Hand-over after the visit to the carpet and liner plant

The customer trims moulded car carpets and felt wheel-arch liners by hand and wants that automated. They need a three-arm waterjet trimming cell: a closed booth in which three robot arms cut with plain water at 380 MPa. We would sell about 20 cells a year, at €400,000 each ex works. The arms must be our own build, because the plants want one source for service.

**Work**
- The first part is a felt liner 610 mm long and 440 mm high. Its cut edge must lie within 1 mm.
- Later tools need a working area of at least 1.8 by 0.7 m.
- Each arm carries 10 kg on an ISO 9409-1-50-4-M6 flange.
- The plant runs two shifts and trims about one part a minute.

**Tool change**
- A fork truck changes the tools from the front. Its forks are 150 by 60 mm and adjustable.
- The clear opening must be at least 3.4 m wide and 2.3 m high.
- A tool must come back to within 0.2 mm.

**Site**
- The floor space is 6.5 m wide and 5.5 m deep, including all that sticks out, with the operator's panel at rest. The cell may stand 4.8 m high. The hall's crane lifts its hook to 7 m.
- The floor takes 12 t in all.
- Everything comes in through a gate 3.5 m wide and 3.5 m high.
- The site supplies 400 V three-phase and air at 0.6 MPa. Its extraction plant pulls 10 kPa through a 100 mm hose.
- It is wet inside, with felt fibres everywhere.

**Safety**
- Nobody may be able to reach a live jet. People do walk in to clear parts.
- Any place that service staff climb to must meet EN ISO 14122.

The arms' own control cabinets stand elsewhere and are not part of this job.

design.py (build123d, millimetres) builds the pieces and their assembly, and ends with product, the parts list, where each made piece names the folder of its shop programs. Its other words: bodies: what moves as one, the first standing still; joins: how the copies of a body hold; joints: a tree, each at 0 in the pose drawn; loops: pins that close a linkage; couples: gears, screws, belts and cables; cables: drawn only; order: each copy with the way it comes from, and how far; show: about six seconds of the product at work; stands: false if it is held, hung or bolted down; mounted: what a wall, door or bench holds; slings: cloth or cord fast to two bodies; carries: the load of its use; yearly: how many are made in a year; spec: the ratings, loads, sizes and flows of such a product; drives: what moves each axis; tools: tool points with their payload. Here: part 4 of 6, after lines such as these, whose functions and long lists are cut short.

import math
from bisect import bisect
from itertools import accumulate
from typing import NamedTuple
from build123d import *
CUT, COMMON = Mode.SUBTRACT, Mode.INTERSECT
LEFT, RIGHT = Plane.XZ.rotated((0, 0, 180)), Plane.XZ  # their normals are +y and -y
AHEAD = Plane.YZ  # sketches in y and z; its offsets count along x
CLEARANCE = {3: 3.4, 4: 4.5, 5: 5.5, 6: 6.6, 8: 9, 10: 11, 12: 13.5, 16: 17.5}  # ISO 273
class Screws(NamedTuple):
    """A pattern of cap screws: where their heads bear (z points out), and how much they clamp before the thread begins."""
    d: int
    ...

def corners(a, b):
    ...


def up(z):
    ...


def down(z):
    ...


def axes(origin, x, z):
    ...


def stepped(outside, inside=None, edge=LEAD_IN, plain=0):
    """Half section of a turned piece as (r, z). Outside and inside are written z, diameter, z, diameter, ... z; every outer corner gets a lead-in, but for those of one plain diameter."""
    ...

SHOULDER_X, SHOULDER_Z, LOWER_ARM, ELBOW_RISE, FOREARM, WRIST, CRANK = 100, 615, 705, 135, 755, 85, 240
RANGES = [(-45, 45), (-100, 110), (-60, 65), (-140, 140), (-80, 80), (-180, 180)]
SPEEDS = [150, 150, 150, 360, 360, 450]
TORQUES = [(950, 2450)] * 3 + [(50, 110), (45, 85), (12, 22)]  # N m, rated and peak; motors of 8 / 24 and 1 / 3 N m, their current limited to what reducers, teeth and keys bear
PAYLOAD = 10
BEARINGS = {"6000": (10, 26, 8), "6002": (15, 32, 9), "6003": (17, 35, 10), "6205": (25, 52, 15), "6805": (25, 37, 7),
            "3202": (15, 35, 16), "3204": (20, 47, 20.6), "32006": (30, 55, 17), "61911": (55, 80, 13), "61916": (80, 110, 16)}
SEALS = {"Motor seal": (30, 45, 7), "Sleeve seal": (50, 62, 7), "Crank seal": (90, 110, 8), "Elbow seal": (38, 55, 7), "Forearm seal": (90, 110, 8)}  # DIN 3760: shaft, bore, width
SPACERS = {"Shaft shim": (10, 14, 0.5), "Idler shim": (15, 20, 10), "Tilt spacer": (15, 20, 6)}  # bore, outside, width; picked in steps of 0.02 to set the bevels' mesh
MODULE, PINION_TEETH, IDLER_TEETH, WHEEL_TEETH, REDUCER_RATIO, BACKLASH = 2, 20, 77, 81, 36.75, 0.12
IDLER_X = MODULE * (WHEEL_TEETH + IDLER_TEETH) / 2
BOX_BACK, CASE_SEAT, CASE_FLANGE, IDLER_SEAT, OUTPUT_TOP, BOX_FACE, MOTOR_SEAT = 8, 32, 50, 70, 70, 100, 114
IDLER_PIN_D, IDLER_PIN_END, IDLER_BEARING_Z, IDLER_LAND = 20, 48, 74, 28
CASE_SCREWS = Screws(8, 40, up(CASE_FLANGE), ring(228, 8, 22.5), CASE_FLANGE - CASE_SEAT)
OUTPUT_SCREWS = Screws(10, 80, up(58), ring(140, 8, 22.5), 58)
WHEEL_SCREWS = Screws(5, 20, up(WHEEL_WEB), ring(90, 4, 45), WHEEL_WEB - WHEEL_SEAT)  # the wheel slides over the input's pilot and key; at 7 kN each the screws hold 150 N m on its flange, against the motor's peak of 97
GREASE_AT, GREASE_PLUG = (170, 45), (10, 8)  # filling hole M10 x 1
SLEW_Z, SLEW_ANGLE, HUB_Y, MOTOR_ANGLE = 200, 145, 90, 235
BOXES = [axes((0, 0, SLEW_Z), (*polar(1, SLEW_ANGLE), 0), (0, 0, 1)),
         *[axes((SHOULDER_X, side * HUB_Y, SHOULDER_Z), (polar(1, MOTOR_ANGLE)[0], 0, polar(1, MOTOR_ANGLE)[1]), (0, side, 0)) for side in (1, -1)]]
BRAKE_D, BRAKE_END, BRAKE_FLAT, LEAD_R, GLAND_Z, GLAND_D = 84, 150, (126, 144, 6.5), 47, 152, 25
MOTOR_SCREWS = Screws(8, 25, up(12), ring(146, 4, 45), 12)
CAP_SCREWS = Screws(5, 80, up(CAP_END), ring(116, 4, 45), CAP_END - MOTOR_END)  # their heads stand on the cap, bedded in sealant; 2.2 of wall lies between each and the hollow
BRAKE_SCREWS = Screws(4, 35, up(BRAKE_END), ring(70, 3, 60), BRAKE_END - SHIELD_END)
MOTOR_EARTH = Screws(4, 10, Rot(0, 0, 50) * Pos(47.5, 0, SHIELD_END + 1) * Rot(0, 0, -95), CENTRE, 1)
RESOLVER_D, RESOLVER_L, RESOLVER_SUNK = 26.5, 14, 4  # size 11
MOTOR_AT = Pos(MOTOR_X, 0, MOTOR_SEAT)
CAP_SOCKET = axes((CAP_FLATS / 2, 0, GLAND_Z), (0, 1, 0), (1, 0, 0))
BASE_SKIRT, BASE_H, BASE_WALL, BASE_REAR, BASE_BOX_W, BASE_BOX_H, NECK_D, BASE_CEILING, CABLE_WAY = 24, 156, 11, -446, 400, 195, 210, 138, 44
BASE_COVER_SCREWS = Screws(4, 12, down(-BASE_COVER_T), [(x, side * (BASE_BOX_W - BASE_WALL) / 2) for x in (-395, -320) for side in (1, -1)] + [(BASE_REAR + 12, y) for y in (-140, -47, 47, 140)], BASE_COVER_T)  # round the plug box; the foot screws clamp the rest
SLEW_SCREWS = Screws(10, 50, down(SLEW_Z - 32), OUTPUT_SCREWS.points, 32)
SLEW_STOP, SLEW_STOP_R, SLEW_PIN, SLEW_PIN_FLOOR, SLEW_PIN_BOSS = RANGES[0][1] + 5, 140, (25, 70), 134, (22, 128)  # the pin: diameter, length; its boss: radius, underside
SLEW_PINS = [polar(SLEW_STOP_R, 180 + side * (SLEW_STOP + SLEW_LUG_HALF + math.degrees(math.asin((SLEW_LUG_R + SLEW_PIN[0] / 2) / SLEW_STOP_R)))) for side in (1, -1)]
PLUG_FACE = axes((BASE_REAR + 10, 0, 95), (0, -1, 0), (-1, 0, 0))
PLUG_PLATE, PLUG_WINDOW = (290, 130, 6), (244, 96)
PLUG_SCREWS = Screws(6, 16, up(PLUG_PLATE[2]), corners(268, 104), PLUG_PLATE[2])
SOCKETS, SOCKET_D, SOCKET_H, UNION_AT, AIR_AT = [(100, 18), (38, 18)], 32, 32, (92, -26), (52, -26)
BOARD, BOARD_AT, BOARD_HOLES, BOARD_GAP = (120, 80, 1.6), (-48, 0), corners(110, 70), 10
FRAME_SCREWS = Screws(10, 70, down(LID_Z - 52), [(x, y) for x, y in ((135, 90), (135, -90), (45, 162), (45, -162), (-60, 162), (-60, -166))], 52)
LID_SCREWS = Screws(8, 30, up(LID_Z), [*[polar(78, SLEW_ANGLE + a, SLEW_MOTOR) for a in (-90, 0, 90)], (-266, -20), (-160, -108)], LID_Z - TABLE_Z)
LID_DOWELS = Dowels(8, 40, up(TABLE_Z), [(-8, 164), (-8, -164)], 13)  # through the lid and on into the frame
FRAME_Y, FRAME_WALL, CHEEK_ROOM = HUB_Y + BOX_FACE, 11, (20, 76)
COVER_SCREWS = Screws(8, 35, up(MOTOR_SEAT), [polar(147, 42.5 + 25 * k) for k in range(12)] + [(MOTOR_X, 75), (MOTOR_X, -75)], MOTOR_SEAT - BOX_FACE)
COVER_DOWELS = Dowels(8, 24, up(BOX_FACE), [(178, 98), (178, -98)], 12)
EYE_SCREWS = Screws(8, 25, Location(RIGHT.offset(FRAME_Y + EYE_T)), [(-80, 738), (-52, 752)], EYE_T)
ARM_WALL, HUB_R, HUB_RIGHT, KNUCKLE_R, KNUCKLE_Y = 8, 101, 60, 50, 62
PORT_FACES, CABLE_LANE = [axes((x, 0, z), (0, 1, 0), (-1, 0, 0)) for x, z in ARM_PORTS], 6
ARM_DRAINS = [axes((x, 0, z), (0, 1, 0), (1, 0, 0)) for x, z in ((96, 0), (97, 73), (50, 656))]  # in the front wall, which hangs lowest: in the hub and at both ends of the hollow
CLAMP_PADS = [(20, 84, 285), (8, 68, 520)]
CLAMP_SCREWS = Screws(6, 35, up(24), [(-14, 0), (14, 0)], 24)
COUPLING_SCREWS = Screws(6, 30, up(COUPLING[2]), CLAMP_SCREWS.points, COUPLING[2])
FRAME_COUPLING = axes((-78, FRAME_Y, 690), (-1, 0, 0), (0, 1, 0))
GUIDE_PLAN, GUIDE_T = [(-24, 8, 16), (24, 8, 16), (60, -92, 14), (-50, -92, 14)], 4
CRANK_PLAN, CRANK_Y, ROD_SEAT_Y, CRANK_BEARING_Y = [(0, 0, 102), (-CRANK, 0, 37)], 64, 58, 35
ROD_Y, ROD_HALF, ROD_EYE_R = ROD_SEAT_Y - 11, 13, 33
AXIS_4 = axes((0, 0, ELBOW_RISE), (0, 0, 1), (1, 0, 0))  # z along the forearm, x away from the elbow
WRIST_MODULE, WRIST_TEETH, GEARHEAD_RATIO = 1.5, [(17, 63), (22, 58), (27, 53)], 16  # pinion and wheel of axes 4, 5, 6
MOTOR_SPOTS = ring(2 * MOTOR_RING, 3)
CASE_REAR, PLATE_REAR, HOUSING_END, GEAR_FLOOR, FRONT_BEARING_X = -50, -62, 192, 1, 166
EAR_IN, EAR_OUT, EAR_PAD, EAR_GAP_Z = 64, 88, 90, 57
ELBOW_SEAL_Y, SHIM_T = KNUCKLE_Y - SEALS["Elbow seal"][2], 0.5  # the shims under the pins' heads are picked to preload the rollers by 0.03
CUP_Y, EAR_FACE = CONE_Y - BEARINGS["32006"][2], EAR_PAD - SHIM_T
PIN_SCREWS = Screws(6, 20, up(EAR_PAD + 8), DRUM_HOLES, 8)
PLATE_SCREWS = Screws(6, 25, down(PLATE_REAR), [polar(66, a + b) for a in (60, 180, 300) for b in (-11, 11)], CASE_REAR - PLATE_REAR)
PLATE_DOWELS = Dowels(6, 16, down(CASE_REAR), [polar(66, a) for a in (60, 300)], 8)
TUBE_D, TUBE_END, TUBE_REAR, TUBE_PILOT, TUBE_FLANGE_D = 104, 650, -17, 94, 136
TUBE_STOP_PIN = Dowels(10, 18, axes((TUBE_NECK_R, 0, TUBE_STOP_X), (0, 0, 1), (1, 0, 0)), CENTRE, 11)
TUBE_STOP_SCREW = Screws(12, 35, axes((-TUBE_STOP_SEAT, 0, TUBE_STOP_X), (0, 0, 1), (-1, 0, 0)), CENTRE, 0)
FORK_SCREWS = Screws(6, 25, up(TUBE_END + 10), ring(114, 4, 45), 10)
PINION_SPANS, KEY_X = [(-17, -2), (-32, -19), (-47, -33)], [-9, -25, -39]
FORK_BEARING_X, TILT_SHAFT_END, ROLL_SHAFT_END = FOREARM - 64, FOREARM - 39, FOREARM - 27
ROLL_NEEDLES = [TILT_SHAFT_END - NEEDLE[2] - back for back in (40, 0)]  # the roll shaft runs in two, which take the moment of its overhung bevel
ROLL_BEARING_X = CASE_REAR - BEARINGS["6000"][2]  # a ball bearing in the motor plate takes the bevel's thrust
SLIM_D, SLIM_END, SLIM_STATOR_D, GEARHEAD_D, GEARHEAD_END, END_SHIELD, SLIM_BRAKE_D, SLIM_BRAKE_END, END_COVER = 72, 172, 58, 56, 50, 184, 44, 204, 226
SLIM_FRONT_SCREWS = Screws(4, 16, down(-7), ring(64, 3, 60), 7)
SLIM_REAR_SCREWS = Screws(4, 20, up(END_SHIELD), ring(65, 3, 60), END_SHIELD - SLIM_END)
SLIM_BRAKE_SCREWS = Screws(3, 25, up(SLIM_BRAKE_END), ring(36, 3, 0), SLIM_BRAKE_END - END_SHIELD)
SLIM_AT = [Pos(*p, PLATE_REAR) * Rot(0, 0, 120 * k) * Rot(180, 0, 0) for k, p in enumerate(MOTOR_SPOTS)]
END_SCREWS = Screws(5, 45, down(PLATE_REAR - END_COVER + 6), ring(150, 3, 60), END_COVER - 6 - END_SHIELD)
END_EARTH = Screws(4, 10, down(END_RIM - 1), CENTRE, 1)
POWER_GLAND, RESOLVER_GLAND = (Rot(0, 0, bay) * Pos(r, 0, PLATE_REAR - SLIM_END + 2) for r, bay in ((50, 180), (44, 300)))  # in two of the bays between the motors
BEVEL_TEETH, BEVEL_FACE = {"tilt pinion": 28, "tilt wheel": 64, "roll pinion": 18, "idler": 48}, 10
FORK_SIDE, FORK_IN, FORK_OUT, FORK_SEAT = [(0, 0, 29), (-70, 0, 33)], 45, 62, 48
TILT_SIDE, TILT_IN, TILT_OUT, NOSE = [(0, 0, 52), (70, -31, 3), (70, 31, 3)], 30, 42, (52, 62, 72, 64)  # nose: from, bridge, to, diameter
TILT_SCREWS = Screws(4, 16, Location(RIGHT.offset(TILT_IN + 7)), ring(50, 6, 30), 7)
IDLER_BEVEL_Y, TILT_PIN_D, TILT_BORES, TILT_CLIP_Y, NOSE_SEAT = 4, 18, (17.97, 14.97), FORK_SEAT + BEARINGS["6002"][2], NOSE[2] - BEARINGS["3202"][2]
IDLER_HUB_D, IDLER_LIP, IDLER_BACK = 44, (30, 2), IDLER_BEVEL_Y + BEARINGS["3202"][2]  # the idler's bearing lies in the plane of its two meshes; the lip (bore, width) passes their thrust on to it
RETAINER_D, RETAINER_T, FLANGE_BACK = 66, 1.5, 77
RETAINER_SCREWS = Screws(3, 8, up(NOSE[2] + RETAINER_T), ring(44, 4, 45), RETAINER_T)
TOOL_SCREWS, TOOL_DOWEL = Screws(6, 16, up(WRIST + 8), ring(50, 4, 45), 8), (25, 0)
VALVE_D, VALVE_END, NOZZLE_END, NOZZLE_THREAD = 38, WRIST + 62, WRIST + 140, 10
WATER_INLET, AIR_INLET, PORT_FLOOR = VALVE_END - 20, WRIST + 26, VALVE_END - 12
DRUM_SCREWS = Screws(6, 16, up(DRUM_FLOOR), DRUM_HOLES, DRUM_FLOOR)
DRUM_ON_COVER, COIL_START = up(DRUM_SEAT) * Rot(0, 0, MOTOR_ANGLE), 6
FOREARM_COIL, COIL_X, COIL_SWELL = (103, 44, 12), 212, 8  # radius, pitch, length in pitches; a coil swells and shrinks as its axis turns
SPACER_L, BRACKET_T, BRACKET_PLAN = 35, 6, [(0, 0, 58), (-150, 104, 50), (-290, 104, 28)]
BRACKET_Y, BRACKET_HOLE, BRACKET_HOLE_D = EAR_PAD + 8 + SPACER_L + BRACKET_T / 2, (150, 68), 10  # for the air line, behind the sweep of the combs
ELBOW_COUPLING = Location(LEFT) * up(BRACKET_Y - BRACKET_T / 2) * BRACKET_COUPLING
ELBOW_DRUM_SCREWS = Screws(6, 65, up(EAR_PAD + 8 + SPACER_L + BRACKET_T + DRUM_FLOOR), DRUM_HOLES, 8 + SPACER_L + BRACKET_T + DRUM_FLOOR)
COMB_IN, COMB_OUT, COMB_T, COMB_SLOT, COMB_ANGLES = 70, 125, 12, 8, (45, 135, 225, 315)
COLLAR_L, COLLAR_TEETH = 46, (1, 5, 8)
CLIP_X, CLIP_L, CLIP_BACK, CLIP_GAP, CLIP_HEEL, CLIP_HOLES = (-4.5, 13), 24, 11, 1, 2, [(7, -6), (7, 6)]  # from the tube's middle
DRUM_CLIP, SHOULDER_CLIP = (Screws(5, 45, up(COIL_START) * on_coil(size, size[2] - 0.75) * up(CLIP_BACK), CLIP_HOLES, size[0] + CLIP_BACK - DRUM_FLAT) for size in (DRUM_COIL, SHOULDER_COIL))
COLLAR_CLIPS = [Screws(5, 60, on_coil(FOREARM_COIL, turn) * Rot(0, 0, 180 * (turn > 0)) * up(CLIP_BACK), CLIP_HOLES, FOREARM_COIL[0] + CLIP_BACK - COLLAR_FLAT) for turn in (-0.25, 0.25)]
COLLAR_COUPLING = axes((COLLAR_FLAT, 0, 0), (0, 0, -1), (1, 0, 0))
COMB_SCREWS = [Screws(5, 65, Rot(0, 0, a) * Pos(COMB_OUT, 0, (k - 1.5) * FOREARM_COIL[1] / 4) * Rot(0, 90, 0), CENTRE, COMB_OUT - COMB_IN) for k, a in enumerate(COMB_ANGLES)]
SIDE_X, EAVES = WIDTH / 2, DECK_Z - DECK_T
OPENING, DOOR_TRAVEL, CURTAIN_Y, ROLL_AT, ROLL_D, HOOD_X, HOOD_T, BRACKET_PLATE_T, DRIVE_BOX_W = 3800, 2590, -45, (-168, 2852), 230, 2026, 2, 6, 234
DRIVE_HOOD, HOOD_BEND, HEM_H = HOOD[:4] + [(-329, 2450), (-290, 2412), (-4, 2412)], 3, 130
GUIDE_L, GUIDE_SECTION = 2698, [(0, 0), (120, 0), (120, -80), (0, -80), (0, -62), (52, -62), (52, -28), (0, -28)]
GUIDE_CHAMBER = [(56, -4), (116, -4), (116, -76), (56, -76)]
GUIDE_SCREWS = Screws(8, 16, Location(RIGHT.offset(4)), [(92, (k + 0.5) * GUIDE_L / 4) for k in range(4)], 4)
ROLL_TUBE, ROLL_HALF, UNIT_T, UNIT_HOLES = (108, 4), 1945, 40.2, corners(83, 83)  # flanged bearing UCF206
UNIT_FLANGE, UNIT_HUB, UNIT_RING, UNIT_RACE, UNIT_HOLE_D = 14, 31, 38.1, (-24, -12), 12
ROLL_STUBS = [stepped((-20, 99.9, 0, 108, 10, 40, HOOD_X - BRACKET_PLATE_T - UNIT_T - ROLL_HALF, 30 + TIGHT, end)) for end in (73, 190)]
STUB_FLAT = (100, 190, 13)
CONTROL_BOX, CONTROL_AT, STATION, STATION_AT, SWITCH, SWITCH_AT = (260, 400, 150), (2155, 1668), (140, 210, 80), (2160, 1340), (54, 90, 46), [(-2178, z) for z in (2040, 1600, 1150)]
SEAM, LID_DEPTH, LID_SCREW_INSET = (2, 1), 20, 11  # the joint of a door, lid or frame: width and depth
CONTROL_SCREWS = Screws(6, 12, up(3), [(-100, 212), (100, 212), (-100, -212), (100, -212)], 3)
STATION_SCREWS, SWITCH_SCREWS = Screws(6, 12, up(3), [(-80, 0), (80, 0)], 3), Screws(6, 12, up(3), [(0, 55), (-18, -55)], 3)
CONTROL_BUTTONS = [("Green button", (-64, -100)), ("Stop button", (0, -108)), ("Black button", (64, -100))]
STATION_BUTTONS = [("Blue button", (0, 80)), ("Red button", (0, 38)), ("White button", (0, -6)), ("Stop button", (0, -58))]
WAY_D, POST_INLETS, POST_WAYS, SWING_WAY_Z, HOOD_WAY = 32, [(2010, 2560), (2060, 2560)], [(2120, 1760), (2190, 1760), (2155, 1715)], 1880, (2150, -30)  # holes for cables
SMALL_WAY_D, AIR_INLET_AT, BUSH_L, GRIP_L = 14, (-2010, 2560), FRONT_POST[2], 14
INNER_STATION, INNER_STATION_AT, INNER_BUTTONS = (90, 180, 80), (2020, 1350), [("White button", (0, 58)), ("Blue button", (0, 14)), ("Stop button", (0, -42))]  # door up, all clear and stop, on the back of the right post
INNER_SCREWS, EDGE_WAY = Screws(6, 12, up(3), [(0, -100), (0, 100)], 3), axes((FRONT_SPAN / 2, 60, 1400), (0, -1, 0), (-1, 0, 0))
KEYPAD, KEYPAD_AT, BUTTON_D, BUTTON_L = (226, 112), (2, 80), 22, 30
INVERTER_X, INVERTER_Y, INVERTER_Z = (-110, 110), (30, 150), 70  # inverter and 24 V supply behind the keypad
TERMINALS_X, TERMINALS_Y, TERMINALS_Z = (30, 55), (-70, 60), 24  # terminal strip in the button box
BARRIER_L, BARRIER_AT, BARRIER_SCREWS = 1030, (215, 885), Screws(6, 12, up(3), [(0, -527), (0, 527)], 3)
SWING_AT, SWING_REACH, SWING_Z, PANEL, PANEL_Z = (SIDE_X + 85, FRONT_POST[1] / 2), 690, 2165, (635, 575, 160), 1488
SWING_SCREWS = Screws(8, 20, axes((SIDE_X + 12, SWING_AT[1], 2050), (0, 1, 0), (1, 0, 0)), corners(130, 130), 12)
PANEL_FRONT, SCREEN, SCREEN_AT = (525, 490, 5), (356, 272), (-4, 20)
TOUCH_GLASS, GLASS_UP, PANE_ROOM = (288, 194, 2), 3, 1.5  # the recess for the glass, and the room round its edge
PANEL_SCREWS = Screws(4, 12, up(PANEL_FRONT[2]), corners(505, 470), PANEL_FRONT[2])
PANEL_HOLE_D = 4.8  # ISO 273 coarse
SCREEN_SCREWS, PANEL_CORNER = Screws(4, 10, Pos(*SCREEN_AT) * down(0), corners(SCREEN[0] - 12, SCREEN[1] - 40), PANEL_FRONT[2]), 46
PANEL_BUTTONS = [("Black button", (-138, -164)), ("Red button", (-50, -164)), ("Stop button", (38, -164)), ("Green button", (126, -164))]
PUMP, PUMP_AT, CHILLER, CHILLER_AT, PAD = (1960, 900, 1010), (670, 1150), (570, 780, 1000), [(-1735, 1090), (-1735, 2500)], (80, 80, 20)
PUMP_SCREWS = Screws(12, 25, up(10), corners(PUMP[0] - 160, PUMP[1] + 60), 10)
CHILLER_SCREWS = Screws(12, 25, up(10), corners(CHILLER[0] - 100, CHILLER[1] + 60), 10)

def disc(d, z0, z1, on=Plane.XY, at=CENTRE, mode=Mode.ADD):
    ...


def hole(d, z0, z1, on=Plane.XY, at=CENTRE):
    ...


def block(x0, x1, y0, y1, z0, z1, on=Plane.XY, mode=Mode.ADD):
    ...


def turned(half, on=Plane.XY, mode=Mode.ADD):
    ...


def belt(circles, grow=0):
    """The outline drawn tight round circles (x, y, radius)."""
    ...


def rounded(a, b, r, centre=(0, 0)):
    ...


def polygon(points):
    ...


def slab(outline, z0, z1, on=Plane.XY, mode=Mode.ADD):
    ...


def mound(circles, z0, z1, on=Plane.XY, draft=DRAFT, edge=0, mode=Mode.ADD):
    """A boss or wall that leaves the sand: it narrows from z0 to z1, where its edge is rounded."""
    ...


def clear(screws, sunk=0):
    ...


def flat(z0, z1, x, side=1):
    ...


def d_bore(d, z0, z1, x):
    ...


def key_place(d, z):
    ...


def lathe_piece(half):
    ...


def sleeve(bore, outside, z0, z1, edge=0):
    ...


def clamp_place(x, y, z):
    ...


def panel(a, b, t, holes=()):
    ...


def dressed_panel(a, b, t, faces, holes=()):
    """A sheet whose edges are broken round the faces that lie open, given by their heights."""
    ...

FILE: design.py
def make_door_guide():
    with BuildPart() as guide:
        slab(polygon(GUIDE_SECTION), 0, GUIDE_L)
        slab(polygon(GUIDE_CHAMBER), 0, GUIDE_L, mode=CUT)
        clear(GUIDE_SCREWS)
        hole(15, 60, 80, GUIDE_SCREWS.under, GUIDE_SCREWS.points)
    return guide.part


def make_guide_seal():
    with BuildPart() as seal:
        slab(polygon([(0, -76), (0, -62), (52, -62), (52, -28), (0, -28), (0, -4), (-3, -4), (-3, CURTAIN_Y + 6.5), (48, CURTAIN_Y + 6.5), (48, CURTAIN_Y - 6.5), (-3, CURTAIN_Y - 6.5), (-3, -76)]), 0, GUIDE_L)
    return seal.part


def make_roll_tube():
    return sleeve(ROLL_TUBE[0] - 2 * ROLL_TUBE[1], ROLL_TUBE[0], -ROLL_HALF, ROLL_HALF)


def make_idle_stub():
    return lathe_piece(ROLL_STUBS[0])


def make_drive_stub():
    with BuildPart() as stub:
        turned(ROLL_STUBS[1])
        flat(*STUB_FLAT)
    return stub.part


def make_wound_curtain():
    return sleeve(ROLL_TUBE[0], ROLL_D, -ROLL_HALF + 5, ROLL_HALF - 5)


def make_curtain_hem():
    with BuildPart() as hem:
        block(5 - ROLL_HALF, ROLL_HALF - 5, -6, 6, 0, HEM_H)
        for z in (50, 92):
            for side in (1, -1):
                block(-ROLL_HALF, ROLL_HALF, side * 3, side * 7, z, z + 8, mode=CUT)
        block(10 - OPENING / 2, OPENING / 2 - 10, -16, 16, 0, 44)
    return hem.part


def make_flange_unit():
    with BuildPart() as unit:
        slab(belt(rounded(108, 108, 12)), -UNIT_FLANGE, 0)
        disc(78, -UNIT_HUB, 0)
        turned(stepped((-UNIT_T, 45.1, UNIT_RACE[0] - 0.1, 58.1, UNIT_RACE[1] + 0.1, 45.1, 0), edge=0), mode=CUT)
        hole(UNIT_HOLE_D, -UNIT_FLANGE, 0, at=UNIT_HOLES)
    return unit.part


def make_flange_unit_ring():
    return lathe_piece(stepped((-UNIT_T, 45, UNIT_RACE[0], 58, UNIT_RACE[1], 45, UNIT_RING - UNIT_T), (-UNIT_T, 30, UNIT_RING - UNIT_T), 0))


def make_door_gearmotor():
    with BuildPart() as drive:
        slab(belt(rounded(112, 112, 12)), 0, 10)
        disc(84, 10, 40)
        slab(belt(rounded(130, 150, 20)), 40, 130)
        disc(128, 75, 330, RIGHT, [(0, 100)])
        disc(100, 330, 395, RIGHT, [(0, 100)])
        turned(stepped((0, 45.1, 59.9, 55.1, 80.1, 45.1, 130), edge=0), mode=CUT)
        hole(CLEARANCE[10], 0, 10, at=UNIT_HOLES)
        hole(22, 10, 130, at=UNIT_HOLES)
    return drive.part


def make_door_gearmotor_hub():
    with BuildPart() as hub:
        turned(stepped((20, 45, 60, 55, 80, 45, 128), edge=0))
        d_bore(30.06, 20, 128, STUB_FLAT[2])
    return hub.part


# ---------------------------------------------------------------- controls
def seam(circles, z):
    """Round the sides of a box, where its lid or door meets it."""
    width, depth = SEAM
    slab(belt(circles, depth) - belt(circles, -depth), z, z + width, mode=CUT)


def lid_screws(size):
    with Locations(up(size[2])), GridLocations(size[0] - 2 * LID_SCREW_INSET, size[1] - 2 * LID_SCREW_INSET, 2, 2):
        Cylinder(5, 6, mode=CUT)
        with Locations(up(-2)):
            Cylinder(4, 2)
        Box(8, 1.2, 4, mode=CUT)


def cabinet(size, screws, buttons=(), r=6):
    with BuildPart() as box:
        slab(belt(rounded(*size[:2], r)), 0, size[2])
        fillet(box.faces().sort_by(Axis.Z)[-1].edges(), r / 2)
        if buttons:
            slab(belt(rounded(size[0] - 6, size[1] - 6, r / 2)), 3, size[2] - 6, mode=CUT)
            hole(BUTTON_D, size[2] - 7, size[2], at=[p for _, p in buttons])
            seam(rounded(*size[:2], r), size[2] - LID_DEPTH)
        for x, y in screws.points:
            slab(belt([(x, y, 9), (0.7 * x, 0.7 * y, 9)]), 0, screws.grip)
        clear(screws)
    return box.part


def make_door_control_box():
    with BuildPart() as box:
        add(cabinet(CONTROL_BOX, CONTROL_SCREWS, CONTROL_BUTTONS))
        disc(26, CONTROL_BOX[2], CONTROL_BOX[2] + 8, at=[(88, -34)])  # lock
        block(*INVERTER_X, *INVERTER_Y, INVERTER_Z, CONTROL_BOX[2] - 1)
        block(-30, 26, CONTROL_BOX[1] / 2 - 1, CONTROL_BOX[1] / 2 + 180, 0, 40)  # trunking
        block(-26, 22, CONTROL_BOX[1] / 2 - 4, CONTROL_BOX[1] / 2 + 180, 4, 36, mode=CUT)
        hole(16, CONTROL_BOX[1] / 2 - 4, CONTROL_BOX[1] / 2, RIGHT, [(5, 40)])
        hole(WAY_D + 4, 0, 4, at=[(x - CONTROL_AT[0], z - CONTROL_AT[1]) for x, z in POST_WAYS])
    return box.part


def make_door_keypad():
    with BuildPart() as pad:
        slab(belt(rounded(*KEYPAD, 4)), 0, 3)
        block(-22, 38, -24, 24, 2, 3, mode=CUT)
        disc(16, 3, 5, at=[(x, y) for x in (66, 92) for y in (-32, 0, 32)])
    return pad.part


def make_door_display():
    return panel(60, 48, 1.5)


def make_button_station():
    with BuildPart() as box:
        add(cabinet(STATION, STATION_SCREWS, STATION_BUTTONS))
        lid_screws(STATION)
        block(*TERMINALS_X, *TERMINALS_Y, 1, TERMINALS_Z)
        hole(16, STATION[1] / 2 - 4, STATION[1] / 2, LEFT, [(0, 40)])
    return box.part


def make_inner_station():
    with BuildPart() as box:
        add(cabinet(INNER_STATION, INNER_SCREWS, INNER_BUTTONS))
        lid_screws(INNER_STATION)
        hole(SMALL_WAY_D + 2, 0, 4)
    return box.part


def make_arm_switch():
    with BuildPart() as switch:
        add(cabinet(SWITCH, SWITCH_SCREWS, r=14))
        slab(belt(rounded(44, 70, 8, (18, -68))), 0, 40)
    return switch.part


def make_light_barrier():
    return cabinet((32, BARRIER_L, 30), BARRIER_SCREWS, r=4)


def make_button():
    return lathe_piece(stepped((-BUTTON_L, BUTTON_D, 0, 30, 7, 23, 12), edge=1))


def make_stop_button():
    return lathe_piece([(0, -BUTTON_L), (BUTTON_D / 2, -BUTTON_L), (BUTTON_D / 2, 0), (15, 0), (15, 16), (20, 18), (20, 26), (14, 31), (0, 33)])


def make_swing_bracket():
    with BuildPart() as bracket:
        slab(belt(rounded(160, 160, 12)), -12, 0, SWING_SCREWS.under)
        slab(belt([(*SWING_AT, 50), (SIDE_X + 16, SWING_AT[1] + 44, 4), (SIDE_X + 16, SWING_AT[1] - 44, 4)]), 1975, 2110)
        turned(stepped((2020, 70.1, 2040.1, 60.1, 2110), edge=0), Pos(*SWING_AT), CUT)
        hole(40, 1975, 2020, at=[SWING_AT])
        clear(SWING_SCREWS)
    return bracket.part


def make_swing_arm():
    drop = PANEL_Z + PANEL[1] / 2 + 30
    with BuildPart() as arm:
        turned(stepped((2020.1, 70, 2040, 60, 2110.1, 100, SWING_Z + 38), edge=0))
        slab(belt(rounded(62, 70, 14, (0, SWING_Z))), 0, SWING_REACH, AHEAD)
        for x0, x1 in ((0, 130), (SWING_REACH - 135, SWING_REACH)):
            slab(belt(rounded(74, 84, 18, (0, SWING_Z))), x0, x1, AHEAD)
        turned(stepped((drop, 114, drop + 95, 98, 2040, 114, SWING_Z + 10), edge=4)[:-2] + [(50, SWING_Z + 30), (30, SWING_Z + 44), (0, SWING_Z + 46)], Pos(SWING_REACH, 0))
        turned(stepped((drop, 60.1, drop + 29.9, 70.1, drop + 50.1, 40, SWING_Z + 20), edge=0), Pos(SWING_REACH, 0), CUT)
        hole(40, 2020, SWING_Z + 20)
        block(0, SWING_REACH, -19, 19, SWING_Z - 25, SWING_Z + 20, mode=CUT)
    return arm.part


def make_panel_housing():
    w, h, d = PANEL
    with BuildPart() as housing:
        slab(belt(rounded(w, h, 22)), -d, 0)
        block(-PANEL_FRONT[0] / 2 - 1, PANEL_FRONT[0] / 2 + 1, -PANEL_FRONT[1] / 2 - 1, PANEL_FRONT[1] / 2 + 1, -PANEL_FRONT[2], 0, mode=CUT)
        slab(belt(rounded(w - 24, h - 24, 12)), 4 - d, -20, mode=CUT)
        slab(belt(rounded(PANEL_FRONT[0] - 44, PANEL_FRONT[1] - 44, 8)), -20, 0, mode=CUT)
        for x, y in corners(w, h):
            block(x - math.copysign(PANEL_CORNER, x), x, y - math.copysign(PANEL_CORNER, y), y, -14, 0, mode=CUT)
        frame = rounded(w - PANEL_CORNER, h - PANEL_CORNER, 4)  # the groove along its four profiles
        slab(belt(frame) - belt(frame, -SEAM[0]), -SEAM[1], 0, mode=CUT)
        seam(rounded(w, h, 22), LID_DEPTH / 2 - d)
        for side in (1, -1):  # handles
            for y in (-205, 195):
                block(side * (w / 2 - 2), side * (w / 2 + 66), y - 22, y + 22, -50, -20)
            disc(22, -205, 195, LEFT, [(side * (w / 2 + 50), -35)])
        turned(stepped((h / 2 - 1, 120, h / 2 + 29.9, 60, h / 2 + 60, 70, h / 2 + 80), edge=0), Location(LEFT) * Pos(0, -d / 2))
        hole(40, h / 2 - 14, h / 2 + 80, LEFT, [(0, -d / 2)])
        hole(4, -20, 0, at=PANEL_SCREWS.points)
    return housing.part


def make_panel_corner():
    with BuildPart() as corner:
        far = 4 - PANEL_CORNER
        slab(belt([(far, -4, 4), (-22, -22, 22), (-4, far, 4), (far, far, 4)]), -14, 2)
    return corner.part


def make_panel_front():
    with BuildPart() as front:
        add(dressed_panel(*PANEL_FRONT, [PANEL_FRONT[2]], [(PANEL_HOLE_D, PANEL_SCREWS.points), (BUTTON_D, [p for _, p in PANEL_BUTTONS])]))
        slab(belt(rounded(SCREEN[0] - 24, SCREEN[1] - 24, 3, SCREEN_AT)), 0, PANEL_FRONT[2], mode=CUT)
        clear(SCREEN_SCREWS)
    return front.part


def make_touch_panel():
    with BuildPart() as case:
        slab(belt(rounded(*SCREEN, 6)), 0, 8)
        slab(belt(rounded(SCREEN[0] - 24.6, SCREEN[1] - 24.6, 4)), -55, 0)
        slab(polygon([(x, y + GLASS_UP) for x, y in corners(*TOUCH_GLASS[:2])]), 8 - TOUCH_GLASS[2], 8, mode=CUT)
        hole(4, 0, 7, at=SCREEN_SCREWS.points)
    return case.part


def make_touch_glass():
    return panel(TOUCH_GLASS[0] - 2 * PANE_ROOM, TOUCH_GLASS[1] - 2 * PANE_ROOM, TOUCH_GLASS[2])


# ---------------------------------------------------------------- pump and chillers
def unit_feet(screws):
    for x, y in screws.points:
        block(x - 35, x + 35, 0.8 * y, y + math.copysign(25, y), 0, screws.grip)
    clear(screws)


def make_pump_cabinet():
    w, d, h = PUMP
    front = RIGHT.offset(d / 2)
    with BuildPart() as pump:
        slab(belt(rounded(w, d, 12)), 0, h)
        unit_feet(PUMP_SCREWS)
        slab(polygon([(-w / 2, 250), (-w / 2 - 110, 330), (-w / 2 - 150, 770), (-w / 2, 830)]), -100, d / 2 - 20, RIGHT)  # control desk
        slab(Face(belt(rounded(1200, 850, 6, (185, 530))).outer_wire(), [belt(rounded(1188, 838, 4, (185, 530))).outer_wire()]), -5, 0, front, CUT)  # door
        block(-924, -918, 60, h, -5, 0, front, CUT)
        block(-412, 782, 921, 925, -3, 0, front, CUT)  # the door's top fold
        seam(rounded(w, d, 12), h - 2 * LID_DEPTH)
        with Locations(front), Locations((-590, 570)), GridLocations(118, 24, 2, 28):  # louvres
            Box(62, 9, 16, mode=CUT)
        for z in (722, 843):  # gauges
            turned(stepped((0, 78, 16), (0, 0, 11, 64, 16), 1), Location(front) * Pos(865, z))
        disc(34, 0, 10, front, [(-370, 880), (728, 880)])  # latches
    return pump.part


def make_pump_top_frame():
    w, d, h = PUMP
    with BuildPart() as frame:
        for span in ((-w / 2, 190 - w / 2), (w / 2 - 130, w / 2)):
            slab(polygon([(-d / 2, h), (d / 2, h), (d / 2, h + 230), (60 - d / 2, h + 230), (-d / 2, h + 190)]), *span, AHEAD)
        block(-w / 2, w / 2, 150 - d / 2, 210 - d / 2, h + 170, h + 230)
        block(-w / 2, w / 2, d / 2 - 20, d / 2, h, h + 230)
    return frame.part


def make_intensifier():
    w, d, h = PUMP
    with BuildPart() as ram:
        turned(stepped((-620, 50, -540, 104, -400, 80, -190, 130, 330, 80, 440, 104, 600, 50, 700), edge=2), Location(AHEAD) * Pos(80 - d / 2, h + 90))
        for x in (-215, 330):
            block(x, x + 70, 10 - d / 2, 148 - d / 2, h, h + 160)
    return ram.part


def make_chiller():
    w, d, h = CHILLER
    with BuildPart() as chiller:
        slab(belt(rounded(w, d, 45)), 0, h - 30)
        unit_feet(CHILLER_SCREWS)
        for spot in ((170, 810), (-110, 830)):  # gauges
            turned(stepped((0, 84, 14), (0, 0, 9, 70, 14), 1), Location(RIGHT.offset(d / 2)) * Pos(*spot))
        with Locations(AHEAD.offset(w / 2)), Locations((120, 330)), GridLocations(1, 30, 1, 14):
            Box(380, 12, 12, mode=CUT)
    return chiller.part


def make_chiller_top():
    w, d, h = CHILLER
    with BuildPart() as top:
        mound(rounded(w + 8, d + 8, 48), h - 30, h, edge=12)
        block(w / 2, w / 2 + 6, 50 - d / 2, 220 - d / 2, 380, h - 28)  # control strip
        disc(30, w / 2, w / 2 + 16, AHEAD, [(135 - d / 2, z) for z in (720, 800, 880)])
        block(w / 2, w / 2 + 40, 140 - d / 2, 210 - d / 2, 540, 650)  # main switch
        hole(420, h - 8, h)  # fan grille
    return top.part


# ---------------------------------------------------------------- where each copy stands, what holds it, and how it goes in
PLACES, BODIES, JOINS, JOINTS, COUPLES, LOOPS, DRIVES, TOOLS, CABLES, SLINGS, FLOWS = {}, {"cell": []}, [], [], [], [], [], [], [], [], []
X, Y, Z, BACK_X, BACK_Y, BACK_Z = (1, 0, 0), (0, 1, 0), (0, 0, 1), (-1, 0, 0), (0, -1, 0), (0, 0, -1)
groups = []
DOWEL_NAMES = {(6, 16): "Dowel", (8, 24): "Cover dowel", (8, 40): "Lid dowel"}
DIAMOND_NAMES = dict(zip(DOWEL_NAMES, ("Plate diamond pin", "Cover diamond pin", "Lid diamond pin")))


def point(place, at=(0, 0, 0)):
    return [round(v, 3) for v in (place * Pos(*at)).position]


def way(place, toward=Z):
    return [round(v, 6) for v in (place * Pos(*toward)).position - place.position]


def copy_of(piece, body, place):
    PLACES.setdefault(piece, []).append(place)
    name = f"{piece}-{len(PLACES[piece])}"
    BODIES.setdefault(body, []).append(name)
    return name


def join(kind, copy, *others):
    JOINS.extend([copy, other, kind] for other in others)


class Stage:
    """A group that is built aside, step by step. Each way in is given in the coordinates of a place."""

    def __init__(self, name):
        groups.append(name)
        self.name, self.steps = f"{name} {groups.count(name)}", []

    def bring(self, copies, place, side=Z, travel=150, path=None, **words):
        moves = {"path": [way(place, move) for move in path]} if path else {"from": way(place, side), "travel": travel}
        self.steps.append({"put": copies, **(words if "in_place" in words else {**moves, **words})})
        return copies

    def put(self, piece, body, place, side=Z, travel=150, press=None, bond=None, **words):
        """bond: the seat that it is set into with retaining compound."""
        name, = self.bring([copy_of(piece, body, place)], place, side, travel, **words)
        if press or bond:
            join("press" if press else "glue", name, press or bond)
        return name

    def screws(self, screws, body, place=Location(), travel=0):
        under = place * screws.under
        return self.bring([copy_of(f"Screw M{screws.d}x{screws.length}", body, under * Pos(*p)) for p in screws.points], under, Z, travel or screws.length + 2)

    def dowels(self, dowels, body, place, seat_):
        """The diamond pin is pressed in with its lands square to the line between the two."""
        (x0, y0), (x1, y1) = dowels.points
        along = Rot(0, 0, math.degrees(math.atan2(y1 - y0, x1 - x0)))
        for names, spot in zip((DOWEL_NAMES, DIAMOND_NAMES), dowels.points):
            self.put(names[dowels.d, dowels.length], body, place * dowels.face * Pos(*spot, -dowels.sunk) * along, travel=dowels.length, press=seat_)

    def coupling(self, body, place):
        self.put("Tube coupling", body, place, travel=30)
        self.screws(COUPLING_SCREWS, body, place)

    def earth(self, screws, body, place=Location()):
        self.put(f"Earth lug M{screws.d}", body, place * screws.under * up(-screws.grip), travel=40)
        self.screws(screws, body, place, 40)

    def bearing(self, size, place, inner, outer, side=Z, travel=150, shaft=None, housing=None):
        rings = self.bring([copy_of(f"Bearing {size} inner", inner, place), copy_of(f"Bearing {size} outer", outer, place)], place, side, travel)
        for ring_, seat_ in zip(rings, (shaft, housing)):
            if seat_:
                join("press", ring_, seat_)
        return rings

    def take(self, stage, place, side=Z, travel=300, path=None):
        self.steps.append({"group": stage.name, "steps": stage.steps})
        self.bring(["@" + stage.name], place, side, travel, path)


def hinge(name, on, moves, place, axis=Z, **words):
    JOINTS.append({"name": name, "type": "hinge", "on": on, "moves": moves, "at": point(place), "axis": way(place, axis), **words})


def couple(follows, drive, ratio, follower, driver, **words):
    COUPLES.append({"follows": follows, "drive": drive, "ratio": ratio, "between": [follower, driver], **words})


def mesh_turn(teeth, mate_turn, mate_teeth, toward=0):
    """How far a gear is turned to mesh with its mate, from which it lies in the direction toward."""
    return toward + 180 - 180 / teeth - (mate_turn - toward) * mate_teeth / teeth


def main_motor(at, case, rotor, turn):
    motor, spun = Stage("motor"), at * Rot(0, 0, turn)
    housing = motor.put("Motor housing", case, at)
    motor.put("Motor seal", case, at * up(-2), BACK_Z, press=housing)
    front = motor.bearing("6205", at * up(9), rotor, case, housing=housing)
    stator_ = motor.put("Stator", case, at, bond=housing)
    shaft = motor.put("Motor shaft", rotor, spun, BACK_Z, 200, press=front[0])
    magnets = motor.put("Rotor", rotor, spun, press=shaft)
    rear = motor.bearing("6003", at * up(108), rotor, case, shaft=shaft)
    motor.put("Motor shield", case, at, press=rear[1])
    brake_with_resolver(motor, "Brake", BRAKE_END, at, spun, case, rotor, shaft)
    motor.screws(BRAKE_SCREWS, case, at)
    motor.earth(MOTOR_EARTH, case, at)
    motor.put("Motor cap", case, at)
    motor.screws(CAP_SCREWS, case, at)
    motor.put("Motor socket", case, at * CAP_SOCKET, travel=20)
    return motor, shaft, [stator_, magnets]


def brake_with_resolver(stage, piece, back, at, spun, case, rotor, shaft):
    """The resolver is pressed into the brake's back while that lies on the anvil; then both slide onto the shaft as one."""
    unit, place = Stage("brake and resolver"), at * up(back - RESOLVER_SUNK)
    brake_, disc_ = unit.bring([copy_of(piece, case, at), copy_of(f"{piece} disc", rotor, spun)], at)
    fixed, moving = unit.bring([copy_of("Resolver stator", case, place), copy_of("Resolver rotor", rotor, place)], place)
    stage.take(unit, at, travel=150)
    join("press", fixed, brake_)
    join("glue", disc_, shaft)
    join("glue", moving, shaft)


def main_gears(stage, box, axis, case, driven, turn, housing, output="Reducer output", drive=None):
    """Reducer, centre wheel and idler of one main axis, as they go into their open gearbox."""
    wheel_body, idler_body, pin_at = f"{axis} input", f"{axis} idler", box * Pos(IDLER_X, 0)
    parts = [copy_of("Reducer case", case, box), copy_of(output, driven, turn), copy_of("Reducer input", wheel_body, box)]
    stage.bring(parts, box)
    stage.screws(CASE_SCREWS, case, box)
    if output == "Reducer output":
        stage.screws(OUTPUT_SCREWS, driven, turn)
    wheel = stage.put("Centre wheel", wheel_body, box)
    stage.screws(WHEEL_SCREWS, wheel_body, box)
    loose, idler_turn = Stage("idler"), mesh_turn(IDLER_TEETH, 0, WHEEL_TEETH)
    idler = loose.put("Idler", idler_body, pin_at * Rot(0, 0, idler_turn))
    rings = loose.bearing("3204", pin_at * up(IDLER_BEARING_Z), case, idler_body, housing=idler)
    stage.take(loose, box, travel=60)
    join("press", stage.put("Idler pin", case, pin_at), housing, rings[0])
    hinge(wheel_body, case, wheel_body, box * up(OUTPUT_TOP))
    hinge(idler_body, case, idler_body, pin_at * up(IDLER_BEARING_Z + 10))
    couple(wheel_body, drive or axis, REDUCER_RATIO, parts[2], parts[1], unit=True)
    couple(idler_body, wheel_body, -WHEEL_TEETH / IDLER_TEETH, idler, wheel)
    return idler, mesh_turn(PINION_TEETH, idler_turn, IDLER_TEETH)


def mount_motor(stage, box, axis, case, idler, turn, facing):
    at, rotor = box * MOTOR_AT * Rot(0, 0, facing), f"{axis} rotor"
    motor, shaft, by = main_motor(at, case, rotor, turn - facing)
    stage.put("Grease plug", case, box * Pos(*GREASE_AT, MOTOR_SEAT), travel=15)
    stage.take(motor, box, travel=60)
    stage.screws(MOTOR_SCREWS, case, at)
    stage.put("Motor plug", case, at * CAP_SOCKET, travel=12)
    hinge(rotor, case, rotor, at * up(60))
    couple(rotor, f"{axis} idler", -IDLER_TEETH / PINION_TEETH, shaft, idler)
    return at, by


def wrist_motor(at, case, output, rotor, turn):
    motor, spun = Stage("wrist motor"), at * Rot(0, 0, turn)
    housing = motor.put("Wrist motor housing", case, at)
    front = motor.bearing("6000", at * up(GEARHEAD_END), rotor, case, BACK_Z, housing=housing)
    stator_ = motor.put("Wrist stator", case, at, bond=housing)
    core = Stage("wrist rotor")
    shaft = core.put("Wrist motor shaft", rotor, at)
    magnets = core.put("Wrist rotor", rotor, at, press=shaft)
    rear = core.bearing("6000", at * up(SLIM_END), rotor, case, shaft=shaft)
    motor.take(core, at, travel=200)
    join("press", front[0], shaft)
    ring_, hub, sun = motor.bring([copy_of("Gearhead case", case, at), copy_of("Gearhead output", output, spun), copy_of("Gearhead sun", rotor, at)], at, BACK_Z)
    join("glue", ring_, housing)
    join("glue", sun, shaft)
    return motor, shaft, hub, sun, rear[1], [stator_, magnets]


def anchored_coil(stage, kind, piece, body, place, screws, slide):
    """The coil is slid on over the saddle's edge, dropped into its groove, and screwed down under the clip."""
    stage.put(f"{kind} saddle", body, screws.under * up(-CLIP_BACK), travel=50)
    stage.put(piece, body, place, path=[way(place.inverse() * screws.under, (0, 0, 4)), (0, 0, slide)])
    stage.put(f"{kind} clip", body, screws.under * up(-CLIP_BACK), travel=50)
    stage.screws(screws, body)


def drum_with_coil(stage, body, place, drum, tube, clip):
    """The clip holds the end at the flange; the other end turns with the next link."""
    spool, wound = Stage("drum"), place * up(COIL_START)
    spool.put(drum, body, place)
    anchored_coil(spool, "Drum", tube, body, wound, clip.on(place), -100)
    stage.take(spool, place, travel=200)
    return wound

def build_wrist(name, fork_at, tilt_at, flange_at, pose):
    """The tilt housing with the flange shaft and the two large bevel gears."""
    tilt, flange, idler_body = f"{name} tilt", f"{name} flange", f"{name} axis 6 idler"
    stage, nose = Stage("tilt"), tilt_at * Location(AHEAD)
    housing = stage.put("Tilt housing", tilt, tilt_at)
    rings = stage.bearing("3202", nose * up(NOSE_SEAT), flange, tilt)
    join("glue", rings[1], housing)
    stage.put("Bearing retainer", tilt, nose * up(NOSE[2]))
    stage.screws(RETAINER_SCREWS, tilt, nose)
    hub = Stage("tool flange")
    shaft = hub.put("Tool flange", flange, flange_at)
    hub.put("Dowel", flange, flange_at * Pos(*TOOL_DOWEL, FLANGE_BACK), press=shaft)
    stage.take(hub, flange_at, travel=150)
    join("press", shaft, rings[0])
    stage.put("Circlip", flange, flange_at * down(NOSE_SEAT))
    pinion = stage.put("Roll bevel pinion", flange, flange_at, BACK_Z, bond=shaft)
    wheel = stage.put("Tilt bevel wheel", tilt, tilt_at * Location(RIGHT), BACK_X)
    stage.screws(TILT_SCREWS, tilt, tilt_at)
    loose, left = Stage("bevel idler"), tilt_at * Location(LEFT)
    idler = loose.put("Idler bevel", idler_body, left)
    rings = loose.bearing("3202", left * up(IDLER_BEVEL_Y), tilt, idler_body, housing=idler)
    loose.put("Idler shim", tilt, left * up(TILT_IN - SPACERS["Idler shim"][2]))
    stage.take(loose, tilt_at, BACK_X, 150)
    hinge(idler_body, tilt, idler_body, left * up((IDLER_BEVEL_Y + IDLER_BACK) / 2))
    couple(idler_body, f"{name} axis 6", -BEVEL_TEETH["roll pinion"] / BEVEL_TEETH["idler"], idler, pinion)
    return stage, housing, wheel, idler, rings[0]


def build_upper_arm(name, upper_at, pose):
    """Elbow housing, forearm, wrist, head and the three motors behind the elbow."""
    upper, forearm, tilt, flange = (f"{name} {b}" for b in ("upper arm", "forearm", "tilt", "flange"))
    shafts = [forearm, f"{name} axis 5 shaft", f"{name} axis 6 shaft"]
    line = upper_at * AXIS_4
    fork_at = upper_at * Pos(FOREARM, 0, ELBOW_RISE)
    tilt_at = fork_at * Rot(0, pose[4], 0)
    flange_at = tilt_at * Location(AHEAD) * Rot(0, 0, 180 / BEVEL_TEETH["roll pinion"])
    spins = [0, 90, 90 + 180 / BEVEL_TEETH["roll pinion"]]
    lines = [line * Rot(0, 0, spin) for spin in spins]
    stage = Stage("upper arm")
    housing = stage.put("Elbow housing", upper, upper_at)
    rear = stage.bearing("61911", line, forearm, upper, BACK_Z, housing=housing)
    front = stage.bearing("61916", line * up(FRONT_BEARING_X), forearm, upper, housing=housing)
    stage.put("Forearm seal", upper, line * up(HOUSING_END - 9), press=housing)
    for spot in MOTOR_SPOTS[:2]:
        stage.put("Needle bearing", upper, line * Pos(*spot, GEAR_FLOOR), BACK_Z, press=housing)
    stage.dowels(PLATE_DOWELS, upper, line, housing)
    barrel = Stage("forearm")
    tube = barrel.put("Forearm tube", forearm, line)
    radius, pitch, turns = FOREARM_COIL
    collars = [line * up(COIL_X + pitch * (k + 1)) for k in COLLAR_TEETH[::-1]]
    for place in collars:
        barrel.put("Coil collar", forearm, place, BACK_Z, 700)
        barrel.put("Set screw", forearm, place * axes((-TUBE_D / 2 - 16, 0, 0), Y, BACK_X), travel=25)
    barrel.put("Key", forearm, line * key_place(50, KEY_X[0]), travel=10, press=tube)
    barrel.put("Forearm stop pin", forearm, line * TUBE_STOP_PIN.face * up(-TUBE_STOP_PIN.sunk), travel=TUBE_STOP_PIN.length, press=tube)
    stage.take(barrel, line, travel=260)
    join("press", tube, rear[0], front[0])
    stage.screws(TUBE_STOP_SCREW, upper, line)
    wheels = [stage.put("Axis 4 wheel", forearm, line, BACK_Z, bond=tube)]
    inner = Stage("drive shafts")
    tilt_shaft = inner.put("Tilt shaft", shafts[1], lines[1])
    rings = inner.bearing("6805", line * up(TUBE_REAR), shafts[1], forearm, BACK_Z, shaft=tilt_shaft)
    inner.put("Key", shafts[1], lines[1] * key_place(25, KEY_X[1]), travel=10, press=tilt_shaft)
    wheels.append(inner.put("Axis 5 wheel", shafts[1], lines[1], BACK_Z, press=tilt_shaft))
    roll_shaft = inner.put("Roll shaft", shafts[2], lines[2], travel=800)
    for x in ROLL_NEEDLES:
        inner.put("Needle bearing", shafts[1], line * up(x), press=tilt_shaft)
    inner.put("Key", shafts[2], lines[2] * key_place(12, KEY_X[2]), travel=10, press=roll_shaft)
    wheels.append(inner.put("Axis 6 wheel", shafts[2], lines[2], BACK_Z, press=roll_shaft))
    inner.put("Shaft shim", shafts[2], line * up(CASE_REAR), BACK_Z)
    thrust = inner.bearing("6000", line * up(ROLL_BEARING_X), shafts[2], upper, BACK_Z, shaft=roll_shaft)
    stage.take(inner, line, BACK_Z, 820)
    join("press", rings[1], tube)

    yoke = Stage("fork")  # its bearing is pressed in on the bench, and slides onto the shaft with retaining compound
    fork = yoke.put("Wrist fork", forearm, fork_at, X)
    rings = yoke.bearing("6805", line * up(FORK_BEARING_X), shafts[1], forearm, housing=fork)
    stage.take(yoke, fork_at, X, 150)
    join("glue", rings[0], tilt_shaft)
    stage.screws(FORK_SCREWS, forearm, line)
    apex = up(FOREARM) * Rot(180, 0, 0)
    tilt_pinion = stage.put("Tilt bevel pinion", shafts[1], lines[1] * apex, BACK_Z, bond=tilt_shaft)
    roll_pinion = stage.put("Roll bevel pinion", shafts[2], lines[2] * apex, BACK_Z, bond=roll_shaft)
    wrist, tilt_housing, tilt_wheel, idler, idler_ring = build_wrist(name, fork_at, tilt_at, flange_at, pose)
    stage.take(wrist, fork_at, X, 160)
    pin = stage.put("Tilt pin", tilt, tilt_at * Location(LEFT), BACK_Z, press=tilt_housing)
    join("press", idler_ring, pin)
    for side in (LEFT, RIGHT):
        stage.put("Tilt spacer", tilt, fork_at * Location(side) * up(TILT_OUT))
        stage.bearing("6002", fork_at * Location(side) * up(FORK_SEAT), tilt, forearm, shaft=pin, housing=fork)
        stage.put("Circlip", tilt, fork_at * Location(side) * up(TILT_CLIP_Y))
        stage.put("Bearing cap", forearm, fork_at * Location(side), press=fork)
    boot = stage.put("Wrist boot", tilt, fork_at, X, 250)
    SLINGS.append([boot, forearm, tilt])
    join("glue", boot, tube, tilt_housing)  # each cuff lies on a bead of sealant
    join("clamp", stage.put("Small boot band", tilt, tilt_at * Location(AHEAD), in_place="wound"), boot)

    pack, by, hubs, rears, motor_shafts = Stage("motor pack"), [], [], [], []
    join("press", thrust[1], pack.put("Motor plate", upper, line))
    turns_ = [mesh_turn(small, spin, large, 120 * k) for k, ((small, large), spin) in enumerate(zip(WRIST_TEETH, spins))]
    for k, spot in enumerate(SLIM_AT):
        axis, at = f"{name} axis {k + 4}", line * spot
        motor, shaft, hub, sun, rear_ring, pair = wrist_motor(at, upper, f"{axis} pinion", f"{axis} rotor", 120 * k - turns_[k])
        pack.take(motor, at, travel=40)
        pack.screws(SLIM_FRONT_SCREWS, upper, at)
        pinion = pack.put(f"Axis {k + 4} pinion", f"{axis} pinion", line * Pos(*MOTOR_SPOTS[k]) * Rot(0, 0, turns_[k]), bond=hub)
        hinge(f"{axis} pinion", upper, f"{axis} pinion", at, BACK_Z)
        hinge(f"{axis} rotor", upper, f"{axis} rotor", at * up(100), BACK_Z)
        couple(f"{axis} pinion", axis if k == 0 else shafts[k], -WRIST_TEETH[k][1] / WRIST_TEETH[k][0], pinion, wheels[k])
        couple(f"{axis} rotor", f"{axis} pinion", GEARHEAD_RATIO, sun, hub, unit=True)
        by.append(pair), rears.append(rear_ring), motor_shafts.append(shaft)
    stage.take(pack, line, BACK_Z, 80)
    stage.screws(PLATE_SCREWS, upper, line)
    back = Stage("end shield")
    shield = back.put("End shield", upper, line)
    connectors = (("Wrist power", line * POWER_GLAND), ("Resolver", line * RESOLVER_GLAND))
    for kind, place in connectors:
        back.put(f"{kind} socket", upper, place, travel=20)
    stage.take(back, line, BACK_Z, 150)
    join("press", shield, *rears)
    for k, spot in enumerate(SLIM_AT):
        at, rotor = line * spot, f"{name} axis {k + 4} rotor"
        stage.screws(SLIM_REAR_SCREWS, upper, at)
        brake_with_resolver(stage, "Wrist brake", SLIM_BRAKE_END, at, at, upper, rotor, motor_shafts[k])
        stage.screws(SLIM_BRAKE_SCREWS, upper, at)
    for kind, place in connectors:
        stage.put(f"{kind} plug", upper, place, path=[(0, 0, 10), (100, 0, 0)])
    stage.earth(END_EARTH, upper, line)
    stage.put("End cover", upper, line, BACK_Z)
    stage.screws(END_SCREWS, upper, line)

    for screws, place, slide in zip(COLLAR_CLIPS, forearm_coils(line), (750, -750)):  # at the middle only: the rear length winds with axis 4, the front one with axis 6
        anchored_coil(stage, "Collar", "Forearm coil", forearm, place, screws.on(collars[1]), slide)
    stage.coupling(forearm, collars[1] * COLLAR_COUPLING)
    for angle in COMB_ANGLES:
        stage.put("Coil comb", forearm, line * Rot(0, 0, angle) * axes((0, 0, COIL_X + pitch * angle / 360), Z, Y), Y, 80)
    for place in collars:
        for screws in COMB_SCREWS:
            stage.screws(screws, forearm, place)
    stage.put("Head adapter", flange, flange_at)
    stage.screws(TOOL_SCREWS, flange, flange_at)
    for piece in ("Water valve", "Nozzle tube", "Orifice", "Nozzle nut"):
        last = stage.put(piece, flange, flange_at, travel=40)
    TOOLS.append({"on": last, "at": point(flange_at, (0, 0, WRIST + 60)), "payload_kg": PAYLOAD})
    FLOWS.append({"of": "water", "bar": 3800, "in": point(flange_at, (22, 0, WATER_INLET)), "out": point(flange_at, (0, 0, NOZZLE_END - 2)), "bore": 1.5})  # as far as the orifice

    hinge(shafts[1], upper, shafts[1], line * up(300))
    hinge(shafts[2], upper, shafts[2], line * up(300))
    couple(shafts[1], f"{name} axis 5", -BEVEL_TEETH["tilt wheel"] / BEVEL_TEETH["tilt pinion"], tilt_pinion, tilt_wheel)
    couple(shafts[2], f"{name} axis 6 idler", BEVEL_TEETH["idler"] / BEVEL_TEETH["roll pinion"], roll_pinion, idler)
    return stage, by, line, fork_at, flange_at


def build_arm(name, foot, pose):
    """Screws are 12.9 and go in with threadlocker, which also seals those that reach the grease; joint faces get liquid gasket. The elbow's gears and rollers are greased as they are closed, and the wrist before its boot goes on."""
    frame, lower, crank, rod, upper = (f"{name} {b}" for b in ("frame", "lower arm", "crank", "tie rod", "upper arm"))
    axis = [f"{name} axis {k}" for k in range(1, 7)]
    frame_at = foot * Rot(0, 0, pose[0])
    lower_at = frame_at * Pos(SHOULDER_X, 0, SHOULDER_Z) * Rot(0, pose[1], 0)
    crank_at, upper_at = lower_at * Rot(0, pose[2], 0), lower_at * up(LOWER_ARM) * Rot(0, pose[2], 0)
    rod_at = crank_at * Pos(-CRANK, -ROD_Y, 0) * Rot(0, -pose[2], 0)
    boxes = [frame_at * box for box in BOXES]

    stage = Stage("arm")
    tub = stage.put("Turntable", frame, frame_at)
    idler, turn = main_gears(stage, boxes[0], axis[0], frame, "cell", foot * up(SLEW_Z), tub, "Slew reducer output")
    stage.put("Sleeve seal", "cell", foot * down(SLEW_Z + 10), press=f"Slew reducer output-{len(PLACES['Slew reducer output'])}")
    stage.dowels(LID_DOWELS, frame, frame_at, tub)
    lid = stage.put("Turntable lid", frame, frame_at)
    stage.screws(LID_SCREWS, frame, frame_at)
    cable_way = stage.put("Cable sleeve", frame, frame_at, bond=lid)
    stage.put("Harness seal", frame, frame_at, travel=20, press=cable_way)
    motors = [mount_motor(stage, boxes[0], axis[0], frame, idler, turn, 90)]
    shoulder = stage.put("Frame", frame, frame_at, travel=520)
    stage.screws(FRAME_SCREWS, frame, frame_at)
    stand = Stage("base")
    crown = stand.put("Base", "cell", foot)
    for spot in SLEW_PINS:
        stand.put("Slew stop pin", "cell", foot * Pos(*spot, SLEW_PIN_FLOOR), travel=SLEW_PIN[1] + 10, press=crown)
    stage.take(stand, foot, BACK_Z, 150)
    stage.screws(SLEW_SCREWS, "cell", foot)

    beam, hub = Stage("lower arm"), lower_at * Location(RIGHT)
    casting = beam.put("Lower arm", lower, lower_at)
    rings = beam.bearing("61916", hub * up(CRANK_BEARING_Y), crank, lower, housing=casting)
    beam.put("Crank seal", lower, hub * up(HUB_RIGHT - SEALS["Crank seal"][2]), press=casting)
    beam.put("Crank", crank, crank_at, BACK_Y, 60, press=rings[0])
    knuckle = []
    for side in (LEFT, RIGHT):
        place = lower_at * up(LOWER_ARM) * Location(side)
        knuckle.append(beam.bearing("32006", place * up(CUP_Y), upper, lower, housing=casting))
        beam.put("Elbow seal", lower, place * up(ELBOW_SEAL_Y), press=casting)
    for pad, piece, holder, lift in zip(CLAMP_PADS, ("Guide plate", "Clamp plate"), ("Tube clamp", "Tube coupling"), (0, GUIDE_T)):
        place = lower_at * clamp_place(*pad)
        beam.put(piece, lower, place, travel=20)
        beam.put(holder, lower, place * up(lift), travel=20)
        beam.screws(CLAMP_SCREWS, lower, place)
    for face in PORT_FACES:
        beam.put("Port seal", lower, lower_at * face, travel=20, press=casting)
    for face in ARM_DRAINS:
        beam.put("Drain plug", lower, lower_at * face, travel=20)
    stage.take(beam, frame_at, travel=450)

    for k, driven, turned_at, cover in ((1, lower, lower_at * Location(LEFT), "Drum cover"), (2, crank, crank_at * Location(RIGHT), "Gear cover")):
        idler, turn = main_gears(stage, boxes[k], axis[k], frame, driven, turned_at * up(HUB_Y), shoulder, drive=crank if k == 2 else None)
        stage.dowels(COVER_DOWELS, frame, boxes[k], shoulder)
        stage.put(cover, frame, boxes[k])
        stage.screws(COVER_SCREWS, frame, boxes[k])
        motors.append(mount_motor(stage, boxes[k], axis[k], frame, idler, turn, 90 if k == 1 else -90))
    stage.put("Lifting eye", frame, frame_at * Location(RIGHT.offset(FRAME_Y)))
    stage.screws(EYE_SCREWS, frame, frame_at)
    stage.coupling(frame, frame_at * FRAME_COUPLING)

    top, wrist_by, line, fork_at, flange_at = build_upper_arm(name, upper_at, pose)
    stage.take(top, upper_at, travel=200)
    for side, rings in zip((LEFT, RIGHT), knuckle):
        stage.put("Elbow shim", upper, upper_at * Location(side) * up(EAR_FACE))
        stage.put("Elbow pin", upper, upper_at * Location(side), press=rings[0])
    stage.screws(PIN_SCREWS, upper, upper_at * Location(RIGHT))
    bar = Stage("tie rod")
    rod_copy = bar.put("Tie rod", rod, rod_at)
    eyes = [rod_at * up(z) * Location(LEFT) * up(ROD_Y - ROD_SEAT_Y) for z in (0, LOWER_ARM)]
    for eye, body in zip(eyes, (crank, upper)):
        bar.bearing("3204", eye, body, rod, housing=rod_copy)
    stage.take(bar, rod_at, path=[(0, 5, 0), (-250, 0, -60)])
    for eye, body in zip(eyes, (crank, upper)):
        stage.put("Shoulder screw", body, eye * up(BEARINGS["3204"][2]), travel=60)

    elbow = upper_at * Location(LEFT)
    stage.put("Drum spacer", upper, elbow * up(EAR_PAD + 8))
    bracket = stage.put("Drum bracket", upper, elbow * up(EAR_PAD + 8 + SPACER_L))
    stage.put("Bracket bush", upper, elbow * Pos(-BRACKET_HOLE[0], BRACKET_HOLE[1], EAR_PAD + 8 + SPACER_L), travel=20, press=bracket)
    stage.coupling(upper, upper_at * ELBOW_COUPLING)
    drums = [foot * down(BASE_CEILING) * Rot(0, 0, 90), boxes[1] * DRUM_ON_COVER, elbow * up(EAR_PAD + 8 + SPACER_L + BRACKET_T)]
    coils, short, long = [], ("Coil drum", "Drum coil", DRUM_CLIP), ("Shoulder drum", "Shoulder coil", SHOULDER_CLIP)
    for place, body, kind, screws in zip(drums, ("cell", frame, upper), (short, long, short), (DRUM_SCREWS.on(drums[0]), DRUM_SCREWS.on(drums[1]), ELBOW_DRUM_SCREWS.on(elbow))):
        coils.append(drum_with_coil(stage, body, place, *kind))
        stage.screws(screws, body)

    panel, face = Stage("plug plate"), foot * PLUG_FACE
    outside, board_at = face * up(PLUG_PLATE[2]), face * Pos(*BOARD_AT) * down(0)
    panel.put("Plug plate", "cell", face)
    for piece, spot in (("Power socket", SOCKETS[0]), ("Signal socket", SOCKETS[1]), ("Bulkhead union", UNION_AT), ("Air bulkhead", AIR_AT)):
        panel.put(piece, "cell", outside * Pos(*spot), travel=30)
    panel.bring([copy_of("Board spacer", "cell", board_at * Pos(*p)) for p in BOARD_HOLES], board_at, travel=20)
    panel.put("Measuring board", "cell", board_at * up(BOARD_GAP))
    panel.screws(Screws(3, 6, up(BOARD_GAP + BOARD[2]), BOARD_HOLES, BOARD[2]), "cell", board_at)
    stage.take(panel, face, travel=60)
    stage.screws(PLUG_SCREWS, "cell", face)
    stage.put("Base cover", "cell", foot, BACK_Z)
    stage.screws(BASE_COVER_SCREWS, "cell", foot)

    chain = ["cell", frame, lower, upper, f"{name} forearm", f"{name} tilt", f"{name} flange"]
    spots = [(foot * up(SLEW_Z), Z), (lower_at, Y), (upper_at, Y), (line * up(90), Z), (fork_at, Y), (flange_at * up(64), Z)]
    coupled = {2: axis[1], 4: axis[3], 5: axis[4]}
    # The controller's work zones keep each arm off the booth, the fixture and the other two, all of which are within its reach.
    for k, ((place, about), by) in enumerate(zip(spots, [pair for _, pair in motors] + wrist_by)):
        hinge(axis[k], chain[k], chain[k + 1], place, about, range=[limit - pose[k] for limit in RANGES[k]])
        DRIVES.append({"joint": axis[k], "by": by, "rated": TORQUES[k][0], "peak": TORQUES[k][1], "speed": SPEEDS[k], "brake": True, **({"with": coupled[k]} if k in coupled else {})})
    hinge(crank, lower, crank, hub * up(48), BACK_Z)
    hinge(rod, upper, rod, rod_at * up(LOWER_ARM), Y)
    LOOPS.append({"between": [rod, crank], "at": point(rod_at), "axis": way(rod_at, Y)})
    route_arm(name, foot, frame_at, lower_at, upper_at, line, flange_at, [at for at, _ in motors], coils)
    return stage


# ---------------------------------------------------------------- cables, tubes and hoses
# Each coil is one tube with its two tails, and the forearm's with its free turns too; these flex between two links, and are drawn as ways from the coil to the next coupling
POWER, SIGNAL, EARTH, WATER, AIR, ARM_AIR, CLAMP_AIR = "black rubber", "grey plastic", "green plastic", "stainless steel", "blue plastic", "black plastic", "#8c2428 plastic"


def on(body, place, *points):
    """Points of a way in the coordinates of a place; one of six numbers has its direction too."""
    return [(body, Vector(point(place, p[:3])), Vector(way(place, p[3:])) if p[3:] else None) for p in points]


def headings(spots):
    steps = [(b[1] - a[1]).normalized() for a, b in zip(spots, spots[1:])]
    return [(given or before + after).normalized() for (_, _, given), before, after in zip(spots, steps[:1] + steps, steps + steps[-1:])]
